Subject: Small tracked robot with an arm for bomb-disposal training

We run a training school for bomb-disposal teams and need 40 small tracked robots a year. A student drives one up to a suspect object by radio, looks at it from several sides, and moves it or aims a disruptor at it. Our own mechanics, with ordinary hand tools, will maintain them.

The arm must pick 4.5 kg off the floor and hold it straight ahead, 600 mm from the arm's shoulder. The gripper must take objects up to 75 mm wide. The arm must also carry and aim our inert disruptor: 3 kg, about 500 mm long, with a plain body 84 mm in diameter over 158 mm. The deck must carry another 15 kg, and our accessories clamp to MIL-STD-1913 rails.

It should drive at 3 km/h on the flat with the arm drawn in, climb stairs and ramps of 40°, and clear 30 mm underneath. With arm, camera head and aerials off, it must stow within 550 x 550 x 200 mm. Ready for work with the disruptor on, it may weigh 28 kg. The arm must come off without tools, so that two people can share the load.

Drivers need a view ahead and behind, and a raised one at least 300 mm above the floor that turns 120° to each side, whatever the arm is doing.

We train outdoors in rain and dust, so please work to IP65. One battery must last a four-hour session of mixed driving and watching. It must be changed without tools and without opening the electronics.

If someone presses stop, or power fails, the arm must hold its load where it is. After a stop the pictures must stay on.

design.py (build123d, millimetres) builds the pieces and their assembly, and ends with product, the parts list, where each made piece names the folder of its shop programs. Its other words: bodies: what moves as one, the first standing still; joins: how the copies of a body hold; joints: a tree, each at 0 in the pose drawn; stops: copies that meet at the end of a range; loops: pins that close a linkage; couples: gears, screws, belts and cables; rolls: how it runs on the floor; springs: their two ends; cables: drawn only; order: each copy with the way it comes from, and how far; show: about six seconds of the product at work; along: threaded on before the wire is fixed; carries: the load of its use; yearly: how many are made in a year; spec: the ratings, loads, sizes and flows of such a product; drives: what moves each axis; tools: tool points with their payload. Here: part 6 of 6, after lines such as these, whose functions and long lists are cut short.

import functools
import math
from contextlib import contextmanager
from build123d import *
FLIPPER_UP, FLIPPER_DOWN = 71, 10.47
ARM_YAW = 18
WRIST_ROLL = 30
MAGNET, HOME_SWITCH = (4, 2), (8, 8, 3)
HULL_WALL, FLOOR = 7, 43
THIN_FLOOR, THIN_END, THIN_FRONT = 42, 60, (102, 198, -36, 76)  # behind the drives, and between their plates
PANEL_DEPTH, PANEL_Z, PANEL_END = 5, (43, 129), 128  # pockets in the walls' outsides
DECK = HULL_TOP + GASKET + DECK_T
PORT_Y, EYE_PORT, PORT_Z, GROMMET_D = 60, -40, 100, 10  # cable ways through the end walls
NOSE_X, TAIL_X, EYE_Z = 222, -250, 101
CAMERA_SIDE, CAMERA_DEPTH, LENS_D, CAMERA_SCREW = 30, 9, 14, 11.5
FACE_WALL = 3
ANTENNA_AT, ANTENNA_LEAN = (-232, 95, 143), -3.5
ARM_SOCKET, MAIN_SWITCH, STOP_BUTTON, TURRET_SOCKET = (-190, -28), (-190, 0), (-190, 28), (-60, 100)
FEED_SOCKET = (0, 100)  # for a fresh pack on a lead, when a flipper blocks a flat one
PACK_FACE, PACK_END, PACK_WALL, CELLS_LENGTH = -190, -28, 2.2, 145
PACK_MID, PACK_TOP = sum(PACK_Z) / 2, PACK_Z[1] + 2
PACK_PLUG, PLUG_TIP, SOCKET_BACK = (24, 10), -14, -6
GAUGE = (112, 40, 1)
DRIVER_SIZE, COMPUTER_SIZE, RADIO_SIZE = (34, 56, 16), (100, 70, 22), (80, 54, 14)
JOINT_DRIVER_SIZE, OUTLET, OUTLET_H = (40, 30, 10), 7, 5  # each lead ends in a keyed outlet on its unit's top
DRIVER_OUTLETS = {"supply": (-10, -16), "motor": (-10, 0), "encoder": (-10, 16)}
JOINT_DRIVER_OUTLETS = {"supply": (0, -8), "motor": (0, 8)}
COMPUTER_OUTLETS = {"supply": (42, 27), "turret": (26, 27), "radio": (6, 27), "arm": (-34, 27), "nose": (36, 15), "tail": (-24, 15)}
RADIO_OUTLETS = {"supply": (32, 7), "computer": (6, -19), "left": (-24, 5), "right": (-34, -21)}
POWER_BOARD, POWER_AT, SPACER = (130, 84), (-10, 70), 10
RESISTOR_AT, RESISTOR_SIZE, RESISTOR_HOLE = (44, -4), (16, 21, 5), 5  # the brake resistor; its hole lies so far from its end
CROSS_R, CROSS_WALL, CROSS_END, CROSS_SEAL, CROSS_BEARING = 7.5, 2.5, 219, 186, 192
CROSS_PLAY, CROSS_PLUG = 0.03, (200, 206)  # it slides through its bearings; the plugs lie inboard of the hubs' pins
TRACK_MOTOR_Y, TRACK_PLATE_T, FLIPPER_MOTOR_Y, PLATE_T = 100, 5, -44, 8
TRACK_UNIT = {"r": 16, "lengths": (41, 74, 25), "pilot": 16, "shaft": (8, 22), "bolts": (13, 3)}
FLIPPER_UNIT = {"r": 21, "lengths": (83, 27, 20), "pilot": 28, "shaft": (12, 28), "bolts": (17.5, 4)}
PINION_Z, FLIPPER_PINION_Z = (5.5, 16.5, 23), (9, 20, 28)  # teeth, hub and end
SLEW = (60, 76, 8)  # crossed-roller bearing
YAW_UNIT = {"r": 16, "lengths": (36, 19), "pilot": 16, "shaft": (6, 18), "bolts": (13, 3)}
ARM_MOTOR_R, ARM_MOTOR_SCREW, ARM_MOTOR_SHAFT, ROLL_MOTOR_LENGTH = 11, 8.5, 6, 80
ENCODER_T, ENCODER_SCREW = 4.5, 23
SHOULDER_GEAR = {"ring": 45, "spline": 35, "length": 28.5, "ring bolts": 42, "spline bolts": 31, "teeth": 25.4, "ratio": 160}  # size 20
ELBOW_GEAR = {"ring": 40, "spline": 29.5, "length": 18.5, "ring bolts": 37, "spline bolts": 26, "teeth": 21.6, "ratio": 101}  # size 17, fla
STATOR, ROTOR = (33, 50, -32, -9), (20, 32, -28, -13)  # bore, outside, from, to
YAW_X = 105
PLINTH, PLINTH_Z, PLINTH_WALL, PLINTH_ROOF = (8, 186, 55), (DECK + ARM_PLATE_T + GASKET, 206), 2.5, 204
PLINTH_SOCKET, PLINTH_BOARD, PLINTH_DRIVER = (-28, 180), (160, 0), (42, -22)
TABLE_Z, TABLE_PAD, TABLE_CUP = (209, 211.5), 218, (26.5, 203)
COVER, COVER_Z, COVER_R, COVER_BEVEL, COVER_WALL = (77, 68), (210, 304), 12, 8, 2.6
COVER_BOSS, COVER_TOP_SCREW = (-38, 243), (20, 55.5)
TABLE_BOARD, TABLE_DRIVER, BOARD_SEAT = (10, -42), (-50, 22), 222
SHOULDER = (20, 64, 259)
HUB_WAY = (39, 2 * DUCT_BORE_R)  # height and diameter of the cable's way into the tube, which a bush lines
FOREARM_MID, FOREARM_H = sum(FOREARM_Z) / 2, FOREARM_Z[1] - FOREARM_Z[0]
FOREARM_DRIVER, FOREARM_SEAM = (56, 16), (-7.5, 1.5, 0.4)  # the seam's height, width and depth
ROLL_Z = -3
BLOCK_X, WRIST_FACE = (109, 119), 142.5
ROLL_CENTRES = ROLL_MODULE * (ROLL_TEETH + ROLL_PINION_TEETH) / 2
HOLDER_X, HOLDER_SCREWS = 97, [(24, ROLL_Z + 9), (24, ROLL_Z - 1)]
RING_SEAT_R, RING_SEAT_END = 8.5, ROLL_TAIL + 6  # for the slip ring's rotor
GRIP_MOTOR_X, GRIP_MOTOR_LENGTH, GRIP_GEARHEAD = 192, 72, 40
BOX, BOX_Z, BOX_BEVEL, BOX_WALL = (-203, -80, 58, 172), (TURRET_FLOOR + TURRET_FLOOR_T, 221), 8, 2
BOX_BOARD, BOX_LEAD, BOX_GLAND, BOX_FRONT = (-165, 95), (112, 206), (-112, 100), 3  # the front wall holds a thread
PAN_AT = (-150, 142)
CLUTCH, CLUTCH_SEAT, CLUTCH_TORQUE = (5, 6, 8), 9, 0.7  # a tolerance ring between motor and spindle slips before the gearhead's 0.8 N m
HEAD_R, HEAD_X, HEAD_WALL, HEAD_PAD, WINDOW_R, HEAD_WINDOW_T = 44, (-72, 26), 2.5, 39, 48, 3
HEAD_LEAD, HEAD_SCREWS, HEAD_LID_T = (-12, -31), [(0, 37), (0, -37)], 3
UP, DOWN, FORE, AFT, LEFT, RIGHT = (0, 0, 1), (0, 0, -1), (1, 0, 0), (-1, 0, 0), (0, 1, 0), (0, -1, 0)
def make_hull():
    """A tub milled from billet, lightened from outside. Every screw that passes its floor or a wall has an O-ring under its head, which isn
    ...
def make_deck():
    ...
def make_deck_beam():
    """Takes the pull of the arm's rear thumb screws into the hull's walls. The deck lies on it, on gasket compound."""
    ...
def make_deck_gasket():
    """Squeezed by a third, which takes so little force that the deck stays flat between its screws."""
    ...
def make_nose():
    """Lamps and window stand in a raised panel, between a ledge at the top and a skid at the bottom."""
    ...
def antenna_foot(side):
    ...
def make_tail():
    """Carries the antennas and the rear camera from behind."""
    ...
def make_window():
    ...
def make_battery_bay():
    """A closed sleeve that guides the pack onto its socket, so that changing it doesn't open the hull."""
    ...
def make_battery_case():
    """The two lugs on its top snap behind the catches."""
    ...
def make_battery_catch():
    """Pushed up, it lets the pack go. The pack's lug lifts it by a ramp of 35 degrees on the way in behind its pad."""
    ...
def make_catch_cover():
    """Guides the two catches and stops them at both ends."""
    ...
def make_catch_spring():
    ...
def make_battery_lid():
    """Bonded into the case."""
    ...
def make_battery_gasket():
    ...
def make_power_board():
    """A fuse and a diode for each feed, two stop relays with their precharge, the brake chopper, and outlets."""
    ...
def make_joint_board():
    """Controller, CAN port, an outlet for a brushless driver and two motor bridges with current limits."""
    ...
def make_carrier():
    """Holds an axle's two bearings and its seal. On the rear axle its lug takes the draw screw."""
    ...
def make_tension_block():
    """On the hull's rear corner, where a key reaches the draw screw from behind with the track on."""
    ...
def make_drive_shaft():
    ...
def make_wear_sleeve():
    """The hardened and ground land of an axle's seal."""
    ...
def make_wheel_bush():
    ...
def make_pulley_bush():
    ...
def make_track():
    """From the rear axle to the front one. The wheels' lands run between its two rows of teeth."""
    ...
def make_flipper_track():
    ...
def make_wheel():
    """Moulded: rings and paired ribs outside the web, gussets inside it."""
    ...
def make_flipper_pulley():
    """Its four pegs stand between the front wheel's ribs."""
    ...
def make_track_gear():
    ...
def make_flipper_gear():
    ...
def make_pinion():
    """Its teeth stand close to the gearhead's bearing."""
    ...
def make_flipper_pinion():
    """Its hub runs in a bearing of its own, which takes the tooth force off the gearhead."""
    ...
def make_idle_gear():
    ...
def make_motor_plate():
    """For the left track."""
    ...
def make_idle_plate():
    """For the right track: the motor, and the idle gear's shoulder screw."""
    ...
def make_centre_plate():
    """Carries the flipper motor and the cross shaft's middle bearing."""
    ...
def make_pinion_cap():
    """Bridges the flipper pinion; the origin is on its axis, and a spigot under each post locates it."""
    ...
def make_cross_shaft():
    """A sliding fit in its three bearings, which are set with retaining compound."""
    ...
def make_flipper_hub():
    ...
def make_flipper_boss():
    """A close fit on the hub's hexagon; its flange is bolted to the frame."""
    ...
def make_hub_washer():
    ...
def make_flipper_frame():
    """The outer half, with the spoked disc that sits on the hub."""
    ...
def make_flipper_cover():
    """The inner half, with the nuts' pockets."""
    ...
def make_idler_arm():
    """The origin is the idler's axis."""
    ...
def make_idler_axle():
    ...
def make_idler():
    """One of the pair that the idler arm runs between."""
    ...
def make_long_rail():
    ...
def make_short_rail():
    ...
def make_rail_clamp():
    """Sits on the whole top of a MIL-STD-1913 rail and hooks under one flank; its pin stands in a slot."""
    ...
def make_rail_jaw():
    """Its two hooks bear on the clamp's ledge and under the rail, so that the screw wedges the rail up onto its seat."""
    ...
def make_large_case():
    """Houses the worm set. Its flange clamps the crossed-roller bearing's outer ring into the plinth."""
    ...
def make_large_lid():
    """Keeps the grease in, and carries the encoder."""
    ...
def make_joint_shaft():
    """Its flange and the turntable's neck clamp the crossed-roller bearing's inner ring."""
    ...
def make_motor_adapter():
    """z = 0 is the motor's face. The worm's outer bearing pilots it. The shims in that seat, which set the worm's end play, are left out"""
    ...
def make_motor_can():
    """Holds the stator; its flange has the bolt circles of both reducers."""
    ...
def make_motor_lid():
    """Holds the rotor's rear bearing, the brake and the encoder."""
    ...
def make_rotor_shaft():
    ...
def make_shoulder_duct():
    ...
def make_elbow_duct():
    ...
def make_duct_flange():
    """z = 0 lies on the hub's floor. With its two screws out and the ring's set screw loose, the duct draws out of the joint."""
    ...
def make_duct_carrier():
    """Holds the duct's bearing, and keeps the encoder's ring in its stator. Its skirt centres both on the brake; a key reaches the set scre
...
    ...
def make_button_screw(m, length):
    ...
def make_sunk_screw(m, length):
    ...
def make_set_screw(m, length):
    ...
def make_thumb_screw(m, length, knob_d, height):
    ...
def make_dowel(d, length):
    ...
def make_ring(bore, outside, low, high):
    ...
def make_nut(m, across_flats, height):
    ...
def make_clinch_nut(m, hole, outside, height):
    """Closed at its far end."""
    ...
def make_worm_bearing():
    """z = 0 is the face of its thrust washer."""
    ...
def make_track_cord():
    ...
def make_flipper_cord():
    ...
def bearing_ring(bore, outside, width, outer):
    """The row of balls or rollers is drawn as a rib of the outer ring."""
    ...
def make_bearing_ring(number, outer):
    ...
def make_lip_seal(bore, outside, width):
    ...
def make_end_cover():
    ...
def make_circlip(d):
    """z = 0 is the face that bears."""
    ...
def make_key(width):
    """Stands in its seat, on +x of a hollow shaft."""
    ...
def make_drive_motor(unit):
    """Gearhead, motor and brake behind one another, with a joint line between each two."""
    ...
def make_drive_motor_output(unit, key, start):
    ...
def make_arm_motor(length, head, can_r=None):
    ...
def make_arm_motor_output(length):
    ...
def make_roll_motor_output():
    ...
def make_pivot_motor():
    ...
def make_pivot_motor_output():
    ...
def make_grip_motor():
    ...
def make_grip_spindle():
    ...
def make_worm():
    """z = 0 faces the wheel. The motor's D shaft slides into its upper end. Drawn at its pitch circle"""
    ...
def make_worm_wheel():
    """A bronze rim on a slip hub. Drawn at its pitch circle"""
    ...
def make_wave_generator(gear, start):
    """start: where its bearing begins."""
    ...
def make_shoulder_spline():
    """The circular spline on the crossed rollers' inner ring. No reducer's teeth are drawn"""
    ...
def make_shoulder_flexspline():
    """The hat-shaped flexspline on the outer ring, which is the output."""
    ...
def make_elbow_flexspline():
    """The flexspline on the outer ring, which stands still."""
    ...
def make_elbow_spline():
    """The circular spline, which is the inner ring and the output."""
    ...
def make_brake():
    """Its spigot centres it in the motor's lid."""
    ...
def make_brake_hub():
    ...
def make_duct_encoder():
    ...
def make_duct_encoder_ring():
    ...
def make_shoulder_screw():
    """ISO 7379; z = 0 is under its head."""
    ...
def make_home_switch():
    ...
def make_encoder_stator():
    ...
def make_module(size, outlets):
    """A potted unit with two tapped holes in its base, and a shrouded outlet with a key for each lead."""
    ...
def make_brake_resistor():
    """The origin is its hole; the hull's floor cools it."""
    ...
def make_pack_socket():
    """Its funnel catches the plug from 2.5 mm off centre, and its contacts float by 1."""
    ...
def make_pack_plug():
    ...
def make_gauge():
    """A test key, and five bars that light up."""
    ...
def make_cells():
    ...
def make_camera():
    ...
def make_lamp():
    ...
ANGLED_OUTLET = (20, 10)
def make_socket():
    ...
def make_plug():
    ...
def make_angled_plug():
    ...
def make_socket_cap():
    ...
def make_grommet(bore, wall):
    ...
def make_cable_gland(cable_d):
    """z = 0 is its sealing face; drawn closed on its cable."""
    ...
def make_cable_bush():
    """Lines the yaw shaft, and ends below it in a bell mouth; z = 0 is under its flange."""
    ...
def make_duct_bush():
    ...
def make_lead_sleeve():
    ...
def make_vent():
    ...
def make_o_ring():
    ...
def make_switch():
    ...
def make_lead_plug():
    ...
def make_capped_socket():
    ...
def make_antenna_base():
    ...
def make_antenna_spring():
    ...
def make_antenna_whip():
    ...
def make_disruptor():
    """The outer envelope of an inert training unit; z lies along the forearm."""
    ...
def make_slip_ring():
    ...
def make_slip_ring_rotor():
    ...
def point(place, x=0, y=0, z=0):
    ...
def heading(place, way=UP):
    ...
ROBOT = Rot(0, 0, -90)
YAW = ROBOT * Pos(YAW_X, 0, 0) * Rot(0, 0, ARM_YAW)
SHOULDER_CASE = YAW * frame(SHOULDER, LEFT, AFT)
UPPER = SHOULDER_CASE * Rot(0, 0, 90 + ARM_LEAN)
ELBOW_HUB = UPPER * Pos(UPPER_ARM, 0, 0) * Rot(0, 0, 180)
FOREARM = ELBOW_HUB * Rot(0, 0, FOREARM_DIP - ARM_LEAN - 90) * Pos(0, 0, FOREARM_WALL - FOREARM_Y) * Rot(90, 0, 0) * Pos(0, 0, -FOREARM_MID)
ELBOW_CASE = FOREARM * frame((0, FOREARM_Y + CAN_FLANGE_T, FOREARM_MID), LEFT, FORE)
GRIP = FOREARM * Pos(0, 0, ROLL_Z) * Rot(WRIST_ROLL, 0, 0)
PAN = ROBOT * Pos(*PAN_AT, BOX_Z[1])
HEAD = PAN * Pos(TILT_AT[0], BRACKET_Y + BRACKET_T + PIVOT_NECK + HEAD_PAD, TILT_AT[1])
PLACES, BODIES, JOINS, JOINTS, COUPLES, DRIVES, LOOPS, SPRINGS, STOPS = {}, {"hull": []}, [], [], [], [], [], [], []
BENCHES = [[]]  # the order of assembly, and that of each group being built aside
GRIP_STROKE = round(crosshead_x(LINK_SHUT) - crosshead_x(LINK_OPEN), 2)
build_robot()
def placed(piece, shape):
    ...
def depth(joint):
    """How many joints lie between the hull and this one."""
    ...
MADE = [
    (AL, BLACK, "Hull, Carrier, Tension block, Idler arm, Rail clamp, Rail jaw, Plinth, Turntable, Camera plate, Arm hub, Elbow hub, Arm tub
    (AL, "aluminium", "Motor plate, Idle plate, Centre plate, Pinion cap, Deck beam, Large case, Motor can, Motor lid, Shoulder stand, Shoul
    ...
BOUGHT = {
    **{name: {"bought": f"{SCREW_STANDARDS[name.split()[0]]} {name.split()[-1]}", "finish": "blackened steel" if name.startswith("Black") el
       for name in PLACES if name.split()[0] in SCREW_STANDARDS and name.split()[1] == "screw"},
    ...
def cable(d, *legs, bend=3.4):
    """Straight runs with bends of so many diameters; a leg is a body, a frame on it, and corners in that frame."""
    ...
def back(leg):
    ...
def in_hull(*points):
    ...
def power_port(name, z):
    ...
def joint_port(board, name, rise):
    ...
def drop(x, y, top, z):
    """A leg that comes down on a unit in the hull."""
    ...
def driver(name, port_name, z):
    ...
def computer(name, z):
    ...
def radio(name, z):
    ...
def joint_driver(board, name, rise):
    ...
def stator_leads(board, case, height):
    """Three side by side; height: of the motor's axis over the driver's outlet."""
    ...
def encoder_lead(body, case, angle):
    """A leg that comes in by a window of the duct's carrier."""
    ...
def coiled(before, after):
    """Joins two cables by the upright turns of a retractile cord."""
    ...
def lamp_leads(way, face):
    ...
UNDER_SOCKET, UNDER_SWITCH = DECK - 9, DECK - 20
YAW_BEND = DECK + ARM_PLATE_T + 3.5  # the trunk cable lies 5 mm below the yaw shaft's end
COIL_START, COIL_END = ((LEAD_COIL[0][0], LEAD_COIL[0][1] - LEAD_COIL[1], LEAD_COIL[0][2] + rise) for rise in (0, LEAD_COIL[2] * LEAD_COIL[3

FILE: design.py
# Supply: the pack (25.2 V, 29.4 charged; 20 A) feeds the power board through the blind-mate socket and a 25 A fuse. All on it is rated for 36 V or more.
#   A fresh pack on a lead can feed it too, through the deck's feed socket and a 7.5 A fuse. An ideal diode behind each fuse lets no current back into either pack.
#   The feed socket is drawn like the arm's and the turret's, and its lead isn't drawn. Both must be ordered with another key, as from those sockets a pack would feed the drive rail past its relays.
#   Logic rail, 3 A: fuse and main switch. It feeds computer and radio, through the computer the two hull cameras with their lamps, and by a fused core
#     in the arm's and the turret's cables the joint boards and their cameras. No stop takes it away, so all counts and the video live through a stop.
#   Drive rail, 20 A: behind two relays in series, each for 30 A DC. The first charges the rail through 10 ohm, and the second bridges that after 0.2 s.
#     The computer reads the rail and the point between them back, and starts only if both have fallen. It feeds the three motor drivers (15 A), the arm (8 A) and the turret (1 A).
#   Enable line: the logic rail through the computer's watchdog contact and the stop button, to the quick-stop input of all six drivers, the joint boards and the computer.
#     When it falls, each driver ramps its motor down in 0.4 s and drops its brake; the relays open after 0.5 and 0.7 s. Yaw worm and grip screw hold by themselves.
#     The watchdog contact then stays open until the operator resets it.
#   Brake chopper: from 31 V it puts the brake resistor (141 W) across the drive rail, which alone feeds it. A stair at full speed gives back 70 W, 115 at most.
#   3.3 V 0.5 A: from the logic rail, by a converter for 9 to 72 V on each joint board, for its controller, encoders and home switches.
# Track and flipper motors, with Hall sensors and brakes: a motor driver each. The flippers' driver also reads their encoder.
# Each joint board has an outlet with the bus for a joint driver (5 A), bridges 2 and 3, three encoder inputs, and a fused accessory outlet with the bus (1 A).
#   Each bridge measures its current, and the controller sets its limit, 1 A at most: 0.6 A for grip and roll, 0.12 A for pan and tilt.
# Yaw motor (2 A): the plinth's joint driver. Yaw encoder: input 1 of the plinth's board.
# Shoulder motor (6 A at its peak, 3 from the rail) and brake: the shoulder's joint driver. Its encoder, camera, lamps and the accessory socket: the shoulder's board.
# Elbow motor (3 A) and brake: the forearm's joint driver. Elbow encoder, roll motor, and through the slip ring the grip motor: inputs and bridges of the forearm's board.
# Pan motor, and through the outside lead the tilt motor and the head's camera: bridges and inputs 2 and 3 of the turret's board.
# The boards store the counts of grip, roll, pan and tilt whenever these come to rest, so a change of battery keeps them too. Nothing moves at a start.
#   Only at the operator's command do roll, pan and tilt run to their home switches, on inputs 2 and 3, and the empty grip open to its stop, which the current shows.
# The disruptor is fired by its own certified initiator, not by the robot.
# Where a motor has its own encoder, Hall sensors or brake, their wires are drawn in the motor's cable
# The arm's and the turret's cables have eight cores: drive, logic, ground, enable, the CAN pair, and a video pair to the computer, which reaches the radio by Ethernet.
CABLES = [
    # Battery and hull
    *[cable(3, ("battery", ROBOT, (x, PACK_FACE + PACK_WALL + CELLS_LENGTH, PACK_MID), (x, PACK_END - 3, PACK_MID))) for x in (-8, 8)],
    cable(2, ("battery", ROBOT, (0, PACK_FACE + GAUGE[2], PACK_MID), (0, PACK_FACE + PACK_WALL, PACK_MID))),
    cable(6, in_hull((0, SOCKET_BACK, PACK_MID), (0, 13, PACK_MID), (0, 13, 108)), back(power_port("battery", 108)), bend=3),
    cable(5, power_port("left", 104), back(driver("left", "supply", 104))),
    cable(5, power_port("right", 86), back(driver("right", "supply", 86))),
    cable(5, power_port("flippers", 80), back(driver("flippers", "supply", 80))),
    cable(3, power_port("resistor", 76), drop(RESISTOR_AT[0], RESISTOR_AT[1] + 12, THIN_FLOOR + RESISTOR_SIZE[2], 76)),
    cable(4, driver("left", "motor", 79), in_hull((96, -33, 79), (106.4, -33, 75.2))),
    cable(4, driver("right", "motor", 75), in_hull((86.9, 28, 88.3))),
    cable(4, driver("flippers", "motor", 113.4), in_hull((111.7, 76, 113.4))),
    cable(2.5, driver("flippers", "encoder", 97), in_hull((170, 94, 97), (170, FLIPPER_MOTOR_Y + ENCODER_T, 97))),
    cable(4, power_port("computer", 84), back(computer("supply", 84))),
    cable(3, power_port("radio", 74), back(radio("supply", 74))),
    cable(3, computer("radio", 80), back(radio("computer", 80))),
    cable(3, computer("nose", 102), in_hull((30, -4, 104), (56, 93, 112), (182, 93, 112), (182, -EYE_PORT, PORT_Z), (215, -EYE_PORT, PORT_Z), (215, CAMERA_SIDE / 2, PORT_Z))),
    cable(3, computer("tail", PORT_Z), in_hull((-239, EYE_PORT, PORT_Z), (-239, -CAMERA_SIDE / 2, PORT_Z))),
    cable(3, radio("left", PORT_Z), in_hull((-230, PORT_Y, PORT_Z), (-228, ANTENNA_AT[1], PORT_Z)), ("hull", ROBOT * antenna_foot(1), (0, 0, -15))),
    cable(3, radio("right", 76), in_hull((-172, -PORT_Y, 76), (-187, -PORT_Y, PORT_Z), (-230, -PORT_Y, PORT_Z), (-228, -ANTENNA_AT[1], PORT_Z)),
          ("hull", ROBOT * antenna_foot(-1), (0, 0, -15))),
    *lamp_leads(1, NOSE_X), *lamp_leads(-1, TAIL_X),
    # The deck's seven leads lie in loops, so that it lifts 120 mm with all of them plugged in.
    cable(3, power_port("switch", 106), in_hull((-110, 104, 106), (-178, 100, 106), (-172, 10, 106)), drop(*MAIN_SWITCH, UNDER_SWITCH, 106)),
    cable(3, power_port("stop", 111), in_hull((-90, 116, 111), (-186, 114, 111)), drop(*STOP_BUTTON, UNDER_SWITCH, 111)),
    cable(5, power_port("arm", 117), in_hull((-70, -70, 117), (-160, -100, 117)), drop(ARM_SOCKET[0] + 2, ARM_SOCKET[1], UNDER_SOCKET, 117)),
    cable(2.5, computer("arm", 90), in_hull((-105, -32, 90), (-105, -88, 108), (-196, -88, 108)), drop(ARM_SOCKET[0] - 3, ARM_SOCKET[1], UNDER_SOCKET, 108)),
    cable(4, power_port("turret", 98), in_hull((-14, 64, 118), (-96, 44, 120), (-104, 100, 120)), drop(TURRET_SOCKET[0] + 2, TURRET_SOCKET[1], UNDER_SOCKET, 120)),
    cable(2.5, computer("turret", 126), in_hull((-165, 40, 126), (-140, 104, 126)), drop(TURRET_SOCKET[0] - 3, TURRET_SOCKET[1], UNDER_SOCKET, 126)),
    cable(4, power_port("feed", 78), in_hull((64, 118, 80), (64, 118, 110)), drop(*FEED_SOCKET, UNDER_SOCKET, 112)),
    # Arm
    cable(8, in_hull((*ARM_SOCKET, DECK + 28), (*ARM_SOCKET, 270), (-85, -34, PLINTH_SOCKET[1]), (PLINTH[0] - 28, *PLINTH_SOCKET)), bend=3.3),
    cable(5, in_hull((PLINTH[0] + 9, *PLINTH_SOCKET), (30, *PLINTH_SOCKET), (60, -41, 181), (140, -39, 179)), back(joint_port("plinth", "in", 24))),
    cable(4.5, joint_port("plinth", "out", 40), in_hull((164, -34, 193), (152, -36, 163), (126, -34, YAW_BEND), (YAW_X - 1, 1.8, YAW_BEND), (YAW_X - 1, 1.8, 175)),
          ("shoulder box", YAW, (0, 0, 200), (0, 0, 226), (-26, -16, 250)), back(joint_port("shoulder", "in", 28)), bend=3.1),
    cable(2.5, joint_port("plinth", "driver", 16), in_hull((173.5, -31, 169), (150, -43, 170), (70, -42, 170)), back(joint_driver("plinth", "supply", 12))),
    cable(3, joint_driver("plinth", "motor", 21), in_hull((24, 0, 179), (24, 17, 179))),
    cable(1.5, joint_port("plinth", "encoder 1", 9), in_hull((132, -15, 161.7), (YAW_X + 13, -15, 161.7))),
    cable(4.5, joint_port("shoulder", "out", SHOULDER[2] - BOARD_SEAT), ("shoulder box", YAW, (SHOULDER[0], -12, SHOULDER[2]), (SHOULDER[0], 20, SHOULDER[2])),
          ("upper arm", UPPER, (0, 0, 0), (0, 0, 49), (36, 0, HUB_WAY[0]), (80, 0, HUB_WAY[0])), ("upper arm", ELBOW_HUB, (80, 0, HUB_WAY[0]), (36, 0, HUB_WAY[0]), (0, 0, 48), (0, 0, 0)),
          ("forearm", FOREARM, (0, 0, FOREARM_MID), (0, -33.5, FOREARM_MID)), back(joint_port("forearm", "in", 24)), bend=3.1),
    cable(2.5, joint_port("shoulder", "driver", 18), ("shoulder box", YAW, (-48, -50, 240)), back(joint_driver("shoulder", "supply", 18))),
    *stator_leads("shoulder", SHOULDER_CASE, SHOULDER[2] - TABLE_Z[1] - JOINT_DRIVER_SIZE[2]),
    cable(1.5, joint_port("shoulder", "encoder 1", 51), encoder_lead("shoulder box", SHOULDER_CASE, 50)),
    cable(3, joint_port("shoulder", "camera", 22), ("shoulder box", YAW, (56, -6, 250), (COVER[0] - 3, -6, 250))),
    cable(2, joint_port("shoulder", "accessory", 34), ("shoulder box", YAW, (COVER_BOSS[0], -40, 256), (COVER_BOSS[0], -54, COVER_BOSS[1]), (COVER_BOSS[0], -COVER[1] + 2.5, COVER_BOSS[1]))),
    *[cable(1.5, ("shoulder box", YAW, (COVER[0] - 3, s * 6, 264), (65, s * 6, 264), (65, s * 19.5, 264), (COVER[0] + 2, s * 19.5, 264))) for s in (1, -1)],
    cable(2.5, joint_port("forearm", "driver", 16), ("forearm", FOREARM, (-36, -22, -31), (30, -22, -31), (FOREARM_DRIVER[0], -10, -14)), back(joint_driver("forearm", "supply", 14))),
    *stator_leads("forearm", ELBOW_CASE, 20.5),
    cable(1.5, joint_port("forearm", "encoder 1", 14), ("forearm", FOREARM, (-30, -24, 9)), encoder_lead("forearm", ELBOW_CASE, 250)),
    cable(2.5, joint_port("forearm", "motor 2", 22), ("forearm", FOREARM, (-34, -34, -24), (2, -34, -20), (16, -ROLL_CENTRES, ROLL_Z), (BLOCK_X[0] - ROLL_MOTOR_LENGTH, -ROLL_CENTRES, ROLL_Z))),
    cable(2.5, joint_port("forearm", "motor 3", 30), ("forearm", FOREARM, (-34, -22, -24), (24, -22, -24), (60, 0, ROLL_Z), (HOLDER_X - 16, 0, ROLL_Z))),
    cable(1.5, joint_port("forearm", "encoder 2", 22), ("forearm", FOREARM, (-34, -20, 17), (40, -20, 17), (80, 0, ROLL_SWITCH[2]), (BLOCK_X[0] - HOME_SWITCH[2], 0, ROLL_SWITCH[2]))),
    cable(2.5, ("gripper", GRIP, (RING_SEAT_END, 0, 0), (GRIP_MOTOR_X - GRIP_MOTOR_LENGTH, 0, 0))),
    # Turret
    cable(4, in_hull((TURRET_SOCKET[0] - ANGLED_OUTLET[0], TURRET_SOCKET[1], DECK + ANGLED_OUTLET[1]), (*BOX_GLAND, DECK + ANGLED_OUTLET[1]), (*BOX_GLAND, 204)),
          back(joint_port("turret", "in", 24.7))),
    cable(1.5, joint_port("turret", "motor 2", 16), in_hull((PAN_AT[0] - 6, 122, 187), (PAN_AT[0] - 6, PAN_AT[1] - 8, 187))),
    cable(1.5, joint_port("turret", "encoder 2", 22), ("hull", PAN, (*PAN_SWITCH, -18), (*PAN_SWITCH, -BOX_WALL - HOME_SWITCH[2]))),
    cable(2, joint_port("turret", "motor 3", 33), in_hull((-120, BOX_LEAD[0] + 1, BOX_LEAD[1]), (BOX[1] - 5, BOX_LEAD[0] + 1, BOX_LEAD[1]))),
    cable(1.5, joint_port("turret", "camera", 33), in_hull((-160, 104, 212.3), (-120, BOX_LEAD[0] - 1.5, BOX_LEAD[1]), (BOX[1] - 5, BOX_LEAD[0] - 1.5, BOX_LEAD[1]))),
    coiled(cable(2.5, in_hull((BOX[1] + 38, *BOX_LEAD), (-20, *BOX_LEAD), (18, COIL_START[1], COIL_START[2] - 1.7), COIL_START), bend=7),
           cable(2.5, in_hull(COIL_END, (56, COIL_END[1], COIL_END[2] + 2)),
                 ("head", HEAD, (80, -20, -56), (52, *HEAD_LEAD), (-26, *HEAD_LEAD), (-26, 11, 0), (HEAD_X[1] - FACE_WALL - CAMERA_DEPTH, 11, 0)), bend=6)),
    cable(1.5, ("head", HEAD, (HEAD_X[1] - FACE_WALL - CAMERA_DEPTH, 7, 6), (0, 7, 6), (0, 0, 6))),
    cable(1.5, ("head", HEAD, (TILT_SWITCH[0], HOME_SWITCH[2] - TILT_SEAT, TILT_SWITCH[1]), (TILT_SWITCH[0], -8, TILT_SWITCH[1]), (0, -8, -15), (0, -8, -9.5))),
]

if __name__ == "__main__":
    assembly = Compound(children=[
        *placed("Hull", make_hull()),  # Hull
        *placed("Vent", make_vent()),  # Vent
        *placed("Carrier", make_carrier()),  # Carrier
        *placed("Bearing 6805 outer", make_bearing_ring(6805, outer=True)),  # Bearing 6805 outer
        *placed("Bearing 6805 inner", make_bearing_ring(6805, outer=False)),  # Bearing 6805 inner
        *placed("Axle seal", make_lip_seal(28, 37, 4)),  # Axle seal
        *placed("O-ring", make_o_ring()),  # O-ring
        *placed("Black screw M4x10", make_cap_screw(4, 10)),  # Black screw M4x10
        *placed("Drive shaft", make_drive_shaft()),  # Drive shaft
        *placed("Wear sleeve", make_wear_sleeve()),  # Wear sleeve
        *placed("Circlip 25", make_circlip(25)),  # Circlip 25
        *placed("End cover", make_end_cover()),  # End cover
        *placed("Tension block", make_tension_block()),  # Tension block
        *placed("Key 5x5x14", make_key(5)),  # Key 5x5x14
        *placed("Track gear", make_track_gear()),  # Track gear
        *placed("Motor plate", make_motor_plate()),  # Motor plate
        *placed("Track gearmotor", make_drive_motor(TRACK_UNIT)),  # Track gearmotor
        *placed("Track gearmotor output", make_drive_motor_output(TRACK_UNIT, 3, PINION_Z[0])),  # Track gearmotor output
        *placed("Sunk screw M3x10", make_sunk_screw(3, 10)),  # Sunk screw M3x10
        *placed("Pinion", make_pinion()),  # Pinion
        *placed("Set screw M4x5", make_set_screw(4, 5)),  # Set screw M4x5
        *placed("Dowel 4x10", make_dowel(4, 10)),  # Dowel 4x10
        *placed("Seal screw M4x10", make_button_screw(4, 10)),  # Seal screw M4x10
        *placed("Idle plate", make_idle_plate()),  # Idle plate
        *placed("Idle gear", make_idle_gear()),  # Idle gear
        *placed("Bearing 608 outer", make_bearing_ring(608, outer=True)),  # Bearing 608 outer
        *placed("Bearing 608 inner", make_bearing_ring(608, outer=False)),  # Bearing 608 inner
        *placed("Shoulder screw", make_shoulder_screw()),  # Shoulder screw
        *placed("Centre plate", make_centre_plate()),  # Centre plate
        *placed("Flipper gearmotor", make_drive_motor(FLIPPER_UNIT)),  # Flipper gearmotor
        *placed("Flipper gearmotor output", make_drive_motor_output(FLIPPER_UNIT, 4, FLIPPER_PINION_Z[0])),  # Flipper gearmotor output
        *placed("Sunk screw M4x16", make_sunk_screw(4, 16)),  # Sunk screw M4x16
        *placed("Bearing 6902 outer", make_bearing_ring(6902, outer=True)),  # Bearing 6902 outer
        *placed("Bearing 6902 inner", make_bearing_ring(6902, outer=False)),  # Bearing 6902 inner
        *placed("Flipper encoder", make_encoder_stator()),  # Flipper encoder
        *placed("Flipper encoder ring", make_ring(15.04, 31.6, 0.3, ENCODER_T)),  # Flipper encoder ring
        *placed("Cap screw M2.5x8", make_cap_screw(2.5, 8)),  # Cap screw M2.5x8
        *placed("Flipper gear", make_flipper_gear()),  # Flipper gear
        *placed("Pinion cap", make_pinion_cap()),  # Pinion cap
        *placed("Bearing 6804 outer", make_bearing_ring(6804, outer=True)),  # Bearing 6804 outer
        *placed("Bearing 6804 inner", make_bearing_ring(6804, outer=False)),  # Bearing 6804 inner
        *placed("Flipper pinion", make_flipper_pinion()),  # Flipper pinion
        *placed("Black screw M4x25", make_cap_screw(4, 25)),  # Black screw M4x25
        *placed("Seal screw M5x10", make_button_screw(5, 10)),  # Seal screw M5x10
        *placed("Sunk seal screw M4x16", make_sunk_screw(4, 16)),  # Sunk seal screw M4x16
        *placed("Cross shaft", make_cross_shaft()),  # Cross shaft
        *placed("Shaft plug", make_dowel(2 * (CROSS_R - CROSS_WALL), CROSS_PLUG[1] - CROSS_PLUG[0])),  # Shaft plug
        *placed("Spring pin 5x24", make_dowel(5, 24)),  # Spring pin 5x24
        *placed("Cross shaft seal", make_lip_seal(2 * CROSS_R - CROSS_PLAY, 24, 5)),  # Cross shaft seal
        *placed("Motor driver", make_module(DRIVER_SIZE, DRIVER_OUTLETS)),  # Motor driver
        *placed("Seal screw M3x8", make_button_screw(3, 8)),  # Seal screw M3x8
        *placed("Computer", make_module(COMPUTER_SIZE, COMPUTER_OUTLETS)),  # Computer
        *placed("Radio", make_module(RADIO_SIZE, RADIO_OUTLETS)),  # Radio
        *placed("Brake resistor", make_brake_resistor()),  # Brake resistor
        *placed("Seal screw M3x10", make_button_screw(3, 10)),  # Seal screw M3x10
        *placed("Spacer", make_nut(3, 5.5, SPACER)),  # Spacer
        *placed("Seal screw M3x6", make_button_screw(3, 6)),  # Seal screw M3x6
        *placed("Power board", make_power_board()),  # Power board
        *placed("Button screw M3x6", make_button_screw(3, 6)),  # Button screw M3x6
        *placed("Deck beam", make_deck_beam()),  # Deck beam
        *placed("Battery bay", make_battery_bay()),  # Battery bay
        *placed("Battery socket", make_pack_socket()),  # Battery socket
        *placed("Insert M3", make_ring(3, 4, -4, 0)),  # Insert M3
        *placed("Catch cover", make_catch_cover()),  # Catch cover
        *placed("Battery catch", make_battery_catch()),  # Battery catch
        *placed("Catch spring", make_catch_spring()),  # Catch spring
        *placed("Cap screw M3x8", make_cap_screw(3, 8)),  # Cap screw M3x8
        *placed("Battery gasket", make_battery_gasket()),  # Battery gasket
        *placed("Seal screw M4x12", make_button_screw(4, 12)),  # Seal screw M4x12
        *placed("Hull grommet", make_grommet(3, HULL_WALL - PANEL_DEPTH)),  # Hull grommet
        *placed("Nose", make_nose()),  # Nose
        *placed("Camera", make_camera()),  # Camera
        *placed("Sunk screw M3x8", make_sunk_screw(3, 8)),  # Sunk screw M3x8
        *placed("Lamp", make_lamp()),  # Lamp
        *placed("Window", make_window()),  # Window
        *placed("Cap screw M3x6", make_cap_screw(3, 6)),  # Cap screw M3x6
        *placed("Tail", make_tail()),  # Tail
        *placed("Antenna base", make_antenna_base()),  # Antenna base
        *placed("Antenna spring", make_antenna_spring()),  # Antenna spring
        *placed("Antenna whip", make_antenna_whip()),  # Antenna whip
        *placed("Antenna nut", make_nut(10, 16, 5)),  # Antenna nut
        *placed("Deck gasket", make_deck_gasket()),  # Deck gasket
        *placed("Deck", make_deck()),  # Deck
        *placed("Clinch nut M5", make_clinch_nut(5, 6.4, 8.7, 11.2)),  # Clinch nut M5
        *placed("Clinch nut M3", make_clinch_nut(3, 4.2, 6.35, 9.6)),  # Clinch nut M3
        *placed("Socket", make_socket()),  # Socket
        *placed("Main switch", make_switch()),  # Main switch
        *placed("Stop button", make_switch()),  # Stop button
        *placed("Socket cap", make_socket_cap()),  # Socket cap
        *placed("Long rail", make_long_rail()),  # Long rail
        *placed("Cap screw M3x12", make_cap_screw(3, 12)),  # Cap screw M3x12
        *placed("Thumb screw M5x8", make_thumb_screw(5, 8, 20, 9)),  # Thumb screw M5x8
        *placed("Wheel", make_wheel()),  # Wheel
        *placed("Wheel bush", make_wheel_bush()),  # Wheel bush
        *placed("Black screw M4x12", make_cap_screw(4, 12)),  # Black screw M4x12
        *placed("Track cord", make_track_cord()),  # Track cord
        *placed("Track", make_track()),  # Track
        *placed("Flipper hub", make_flipper_hub()),  # Flipper hub
        *placed("Flipper pulley", make_flipper_pulley()),  # Flipper pulley
        *placed("Pulley bush", make_pulley_bush()),  # Pulley bush
        *placed("Cap screw M4x40", make_cap_screw(4, 40)),  # Cap screw M4x40
        *placed("Flipper frame", make_flipper_frame()),  # Flipper frame
        *placed("Insert M4", make_ring(4, 5, -8, 0)),  # Insert M4
        *placed("Flipper boss", make_flipper_boss()),  # Flipper boss
        *placed("Sunk screw M4x10", make_sunk_screw(4, 10)),  # Sunk screw M4x10
        *placed("Idler arm", make_idler_arm()),  # Idler arm
        *placed("Nut M4", make_nut(4, 7, 3.2)),  # Nut M4
        *placed("Set screw M4x16", make_set_screw(4, 16)),  # Set screw M4x16
        *placed("Flipper cover", make_flipper_cover()),  # Flipper cover
        *placed("Nut M3", make_nut(3, 5.5, 2.4)),  # Nut M3
        *placed("Button screw M3x25", make_button_screw(3, 25)),  # Button screw M3x25
        *placed("Hub washer", make_hub_washer()),  # Hub washer
        *placed("Button screw M6x16", make_button_screw(6, 16)),  # Button screw M6x16
        *placed("Flipper cord", make_flipper_cord()),  # Flipper cord
        *placed("Flipper track", make_flipper_track()),  # Flipper track
        *placed("Idler axle", make_idler_axle()),  # Idler axle
        *placed("Idler", make_idler()),  # Idler
        *placed("Washer M5", make_ring(5.3, 10, 0, 1)),  # Washer M5
        *placed("Button screw M5x8", make_button_screw(5, 8)),  # Button screw M5x8
        *placed("Turret floor", make_turret_floor()),  # Turret floor
        *placed("Standoff", make_ring(3, 4.2, 0, 8)),  # Standoff
        *placed("Rail clamp", make_rail_clamp()),  # Rail clamp
        *placed("Dowel 5x8", make_dowel(5, 8)),  # Dowel 5x8
        *placed("Sunk seal screw M4x10", make_sunk_screw(4, 10)),  # Sunk seal screw M4x10
        *placed("Cable gland", make_cable_gland(4)),  # Cable gland
        *placed("Joint board", make_joint_board()),  # Joint board
        *placed("Turret box", make_turret_box()),  # Turret box
        *placed("Home switch", make_home_switch()),  # Home switch
        *placed("Pivot housing", make_pivot_housing()),  # Pivot housing
        *placed("Pivot gearmotor", make_pivot_motor()),  # Pivot gearmotor
        *placed("Pivot gearmotor output", make_pivot_motor_output()),  # Pivot gearmotor output
        *placed("Cap screw M2x6", make_cap_screw(2, 6)),  # Cap screw M2x6
        *placed("Pivot spindle", make_pivot_spindle()),  # Pivot spindle
        *placed("Bearing 6801 outer", make_bearing_ring(6801, outer=True)),  # Bearing 6801 outer
        *placed("Bearing 6801 inner", make_bearing_ring(6801, outer=False)),  # Bearing 6801 inner
        *placed("Circlip 12", make_circlip(12)),  # Circlip 12
        *placed("Tolerance ring", make_ring(*CLUTCH[:2], 0, CLUTCH[2])),  # Tolerance ring
        *placed("Sunk screw M3x12", make_sunk_screw(3, 12)),  # Sunk screw M3x12
        *placed("Lead plug", make_lead_plug()),  # Lead plug
        *placed("Button screw M3x10", make_button_screw(3, 10)),  # Button screw M3x10
        *placed("Rail jaw", make_rail_jaw()),  # Rail jaw
        *placed("Black screw M5x20", make_cap_screw(5, 20)),  # Black screw M5x20
        *placed("Angled plug", make_angled_plug()),  # Angled plug
        *placed("Pan washer", make_pan_washer()),  # Pan washer
        *placed("Pan plate", make_pan_plate()),  # Pan plate
        *placed("Magnet", solid_of([(0, 0), (MAGNET[0] / 2, 0), (MAGNET[0] / 2, MAGNET[1]), (0, MAGNET[1])])),  # Magnet
        *placed("Head shell", make_head_shell()),  # Head shell
        *placed("Head band", make_head_band()),  # Head band
        *placed("Head window", make_head_window()),  # Head window
        *placed("Lead sleeve", make_lead_sleeve()),  # Lead sleeve
        *placed("Head lid", make_head_lid()),  # Head lid
        *placed("Head boss", make_head_boss()),  # Head boss
        *placed("Head bracket", make_head_bracket()),  # Head bracket
        *placed("Tilt cap", make_tilt_cap()),  # Tilt cap
        *placed("Cap screw M3x14", make_cap_screw(3, 14)),  # Cap screw M3x14
        *placed("Thumb screw M4x12", make_thumb_screw(4, 12, 10, 13)),  # Thumb screw M4x12
        *placed("Plinth", make_plinth()),  # Plinth
        *placed("Slewing bearing", bearing_ring(*SLEW, outer=True)),  # Slewing bearing
        *placed("Slewing bearing inner", bearing_ring(*SLEW, outer=False)),  # Slewing bearing inner
        *placed("Large case", make_large_case()),  # Large case
        *placed("Worm bearing", make_worm_bearing()),  # Worm bearing
        *placed("Worm bearing washer", make_ring(10.04, 17, 0, 3.1)),  # Worm bearing washer
        *placed("Joint shaft", make_joint_shaft()),  # Joint shaft
        *placed("Key 8x7x20", make_key(8)),  # Key 8x7x20
        *placed("Large worm wheel", make_worm_wheel()),  # Large worm wheel
        *placed("Large lid", make_large_lid()),  # Large lid
        *placed("Button screw M3x8", make_button_screw(3, 8)),  # Button screw M3x8
        *placed("Joint encoder", make_encoder_stator()),  # Joint encoder
        *placed("Joint encoder ring", make_ring(25.04, 31.6, 0.3, ENCODER_T)),  # Joint encoder ring
        *placed("Large worm", make_worm()),  # Large worm
        *placed("Motor adapter", make_motor_adapter()),  # Motor adapter
        *placed("Joint gearmotor", make_drive_motor(YAW_UNIT)),  # Joint gearmotor
        *placed("Joint gearmotor output", make_arm_motor_output(YAW_UNIT["shaft"][1])),  # Joint gearmotor output
        *placed("Black screw M3x12", make_cap_screw(3, 12)),  # Black screw M3x12
        *placed("Plinth gasket", make_plinth_gasket()),  # Plinth gasket
        *placed("Arm plate", make_arm_plate()),  # Arm plate
        *placed("Joint driver", make_module(JOINT_DRIVER_SIZE, JOINT_DRIVER_OUTLETS)),  # Joint driver
        *placed("Turntable", make_turntable()),  # Turntable
        *placed("Cable bush", make_cable_bush()),  # Cable bush
        *placed("Motor can", make_motor_can()),  # Motor can
        *placed("Bearing 6802 outer", make_bearing_ring(6802, outer=True)),  # Bearing 6802 outer
        *placed("Bearing 6802 inner", make_bearing_ring(6802, outer=False)),  # Bearing 6802 inner
        *placed("Rotor shaft", make_rotor_shaft()),  # Rotor shaft

        *placed("Stator", make_ring(STATOR[0], STATOR[1] - 0.04, *STATOR[2:])),  # Stator
        *placed("Rotor", make_ring(*ROTOR)),  # Rotor
        *placed("Motor lid", make_motor_lid()),  # Motor lid
        *placed("Brake", make_brake()),  # Brake
        *placed("Brake hub", make_brake_hub()),  # Brake hub
        *placed("Duct encoder", make_duct_encoder()),  # Duct encoder
        *placed("Duct encoder ring", make_duct_encoder_ring()),  # Duct encoder ring
        *placed("Duct carrier", make_duct_carrier()),  # Duct carrier
        *placed("Bearing 6800 outer", make_bearing_ring(6800, outer=True)),  # Bearing 6800 outer
        *placed("Bearing 6800 inner", make_bearing_ring(6800, outer=False)),  # Bearing 6800 inner
        *placed("Cap screw M2.5x25", make_cap_screw(2.5, 25)),  # Cap screw M2.5x25
        *placed("Cover seal", make_cover_seal()),  # Cover seal
        *placed("Shoulder wave generator", make_wave_generator(SHOULDER_GEAR, 3)),  # Shoulder wave generator
        *placed("Shoulder flexspline", make_shoulder_flexspline()),  # Shoulder flexspline
        *placed("Shoulder spline", make_shoulder_spline()),  # Shoulder spline
        *placed("Shoulder stand", make_shoulder_stand()),  # Shoulder stand
        *placed("Black screw M3x18", make_cap_screw(3, 18)),  # Black screw M3x18
        *placed("Black screw M4x16", make_cap_screw(4, 16)),  # Black screw M4x16
        *placed("Arm tube", make_arm_tube()),  # Arm tube
        *placed("Arm hub", make_arm_hub()),  # Arm hub
        *placed("Duct bush", make_duct_bush()),  # Duct bush
        *placed("Cap screw M4x8", make_cap_screw(4, 8)),  # Cap screw M4x8
        *placed("Elbow hub", make_elbow_hub()),  # Elbow hub
        *placed("Black screw M3x10", make_cap_screw(3, 10)),  # Black screw M3x10
        *placed("Forearm", make_forearm()),  # Forearm
        *placed("Elbow wave generator", make_wave_generator(ELBOW_GEAR, 9)),  # Elbow wave generator
        *placed("Elbow flexspline", make_elbow_flexspline()),  # Elbow flexspline
        *placed("Elbow spline", make_elbow_spline()),  # Elbow spline
        *placed("Black screw M3x20", make_cap_screw(3, 20)),  # Black screw M3x20
        *placed("Nut plate", make_nut_plate()),  # Nut plate
        *placed("Black screw M3x30", make_cap_screw(3, 30)),  # Black screw M3x30
        *placed("Wrist cap", make_wrist_cap()),  # Wrist cap
        *placed("Bearing 686 outer", make_bearing_ring(686, outer=True)),  # Bearing 686 outer
        *placed("Bearing 686 inner", make_bearing_ring(686, outer=False)),  # Bearing 686 inner
        *placed("Shaft seal", make_lip_seal(28, 35, 4)),  # Shaft seal
        *placed("Roll shaft", make_roll_shaft()),  # Roll shaft
        *placed("Key 4x4x10", make_key(4)),  # Key 4x4x10
        *placed("Roll gear", make_roll_gear()),  # Roll gear
        *placed("Wrist block", make_wrist_block()),  # Wrist block
        *placed("Roll gearmotor", make_arm_motor(ROLL_MOTOR_LENGTH, 37)),  # Roll gearmotor
        *placed("Roll gearmotor output", make_roll_motor_output()),  # Roll gearmotor output
        *placed("Cap screw M2x8", make_cap_screw(2, 8)),  # Cap screw M2x8
        *placed("Roll pinion", make_roll_pinion()),  # Roll pinion
        *placed("Set screw M3x4", make_set_screw(3, 4)),  # Set screw M3x4
        *placed("Cap screw M3x30", make_cap_screw(3, 30)),  # Cap screw M3x30
        *placed("Slip ring", make_slip_ring()),  # Slip ring
        *placed("Slip ring rotor", make_slip_ring_rotor()),  # Slip ring rotor
        *placed("Ring holder", make_ring_holder()),  # Ring holder
        *placed("Cap screw M3x20", make_cap_screw(3, 20)),  # Cap screw M3x20
        *placed("Sleeve", make_sleeve()),  # Sleeve
        *placed("Grip drive", make_grip_motor()),  # Grip drive
        *placed("Grip spindle", make_grip_spindle()),  # Grip spindle
        *placed("Sunk screw M2x8", make_sunk_screw(2, 8)),  # Sunk screw M2x8
        *placed("Palm", make_palm()),  # Palm
        *placed("Sunk screw M4x12", make_sunk_screw(4, 12)),  # Sunk screw M4x12
        *placed("Crosshead", make_crosshead()),  # Crosshead
        *placed("Drive link", make_drive_link()),  # Drive link
        *placed("Dowel 3x14", make_dowel(3, 14)),  # Dowel 3x14
        *placed("Inner link", make_inner_link()),  # Inner link
        *placed("Dowel 3x16", make_dowel(3, 16)),  # Dowel 3x16
        *placed("Outer link", make_outer_link()),  # Outer link
        *placed("Dowel 4x22", make_dowel(4, 22)),  # Dowel 4x22
        *placed("Finger", make_finger()),  # Finger
        *placed("Dowel 4x18", make_dowel(4, 18)),  # Dowel 4x18
        *placed("Finger pad", make_finger_pad()),  # Finger pad
        *placed("Sunk screw M2x5", make_sunk_screw(2, 5)),  # Sunk screw M2x5
        *placed("Set screw M4x6", make_set_screw(4, 6)),  # Set screw M4x6
        *placed("Rear cap", make_rear_cap()),  # Rear cap
        *placed("Short rail", make_short_rail()),  # Short rail
        *placed("Shoulder duct", make_shoulder_duct()),  # Shoulder duct
        *placed("Duct flange", make_duct_flange()),  # Duct flange
        *placed("Cap screw M2.5x6", make_cap_screw(2.5, 6)),  # Cap screw M2.5x6
        *placed("Hub cap", make_hub_cap()),  # Hub cap
        *placed("Elbow duct", make_elbow_duct()),  # Elbow duct
        *placed("Shoulder cover", make_shoulder_cover()),  # Shoulder cover
        *placed("Camera plate", make_camera_plate()),  # Camera plate
        *placed("Accessory socket", make_capped_socket()),  # Accessory socket
        *placed("Thumb screw M5x12", make_thumb_screw(5, 12, 20, 16)),  # Thumb screw M5x12
        *placed("Saddle", make_saddle()),  # Saddle
        *placed("Saddle plate", make_saddle_plate()),  # Saddle plate
        *placed("Disruptor", make_disruptor()),  # Disruptor
        *placed("Saddle cap", make_saddle_cap()),  # Saddle cap
        *placed("Black screw M4x18", make_cap_screw(4, 18)),  # Black screw M4x18
        *placed("Plug", make_plug()),  # Plug
        *placed("Battery case", make_battery_case()),  # Battery case
        *placed("Cells", make_cells()),  # Cells
        *placed("Charge gauge", make_gauge()),  # Charge gauge
        *placed("Battery lid", make_battery_lid()),  # Battery lid
        *placed("Battery plug", make_pack_plug()),  # Battery plug
    ])

product = {
    "name": "Tracked EOD robot with arm",
    "yearly": 40,
    "pieces": {**{name: {"folder": name.lower().replace(" ", "_"), "material": material, "finish": finish} for material, finish, names in MADE for name in names.split(", ")}, **BOUGHT},
    "bodies": BODIES,
    "joins": JOINS,
    "joints": sorted(JOINTS, key=depth),
    "loops": LOOPS,
    "couples": COUPLES,
    "drives": DRIVES,
    "springs": SPRINGS,
    "stops": STOPS,
    "cables": CABLES,
    "order": BENCHES[0],
    # The controller keeps these limits. The flippers don't pass 110 degrees from the front while the head is tilted over 60.
    # It works the centre of mass out from the joint angles, the tilt compass and the shoulder's current, and stops the arm 30 mm short of tipping.
    # So the full payload reaches all the way only forward, with the flippers down. Past 133 degrees of pan the head pushes the left whip aside on its spring.
    "tools": [{"on": "Palm-1", "at": point(GRIP, 320), "payload_kg": 4.5}],
    "carries": [{"on": ["Deck-1"], "newtons": 150}],
    "rolls": {"along": heading(ROBOT, FORE), "wheels": [["left track", "Wheel-1"], ["left rear wheel", "Wheel-2"], ["right track", "Wheel-3"], ["right rear wheel", "Wheel-4"]], "driven_by": "left track"},
    "show": [
        {"move": {"left track": 200, "right track": 200, "flippers": -FLIPPER_UP - FLIPPER_DOWN, "yaw": -75 - ARM_YAW, "pan": 35}, "seconds": 1.6},
        {"move": {"shoulder": 82, "elbow": -28, "wrist": -WRIST_ROLL, "pan": -30, "tilt": -25}, "seconds": 1.6},
        {"move": {"grip": GRIP_STROKE}, "seconds": 0.6},
        {"move": {"shoulder": 10, "elbow": -25, "wrist": 150, "tilt": 20, "pan": -10}, "seconds": 1.4},
        {"move": {"left track": 0, "right track": 0, "flippers": 0, "shoulder": 0, "elbow": 0, "wrist": 0, "yaw": 0, "pan": 0, "tilt": 0, "grip": 0}, "seconds": 1.4},
    ],
    "spec": {"grams": 22000, "volts": 25.2, "watts": 55, "ip": 65, "run_hours": 4},
}
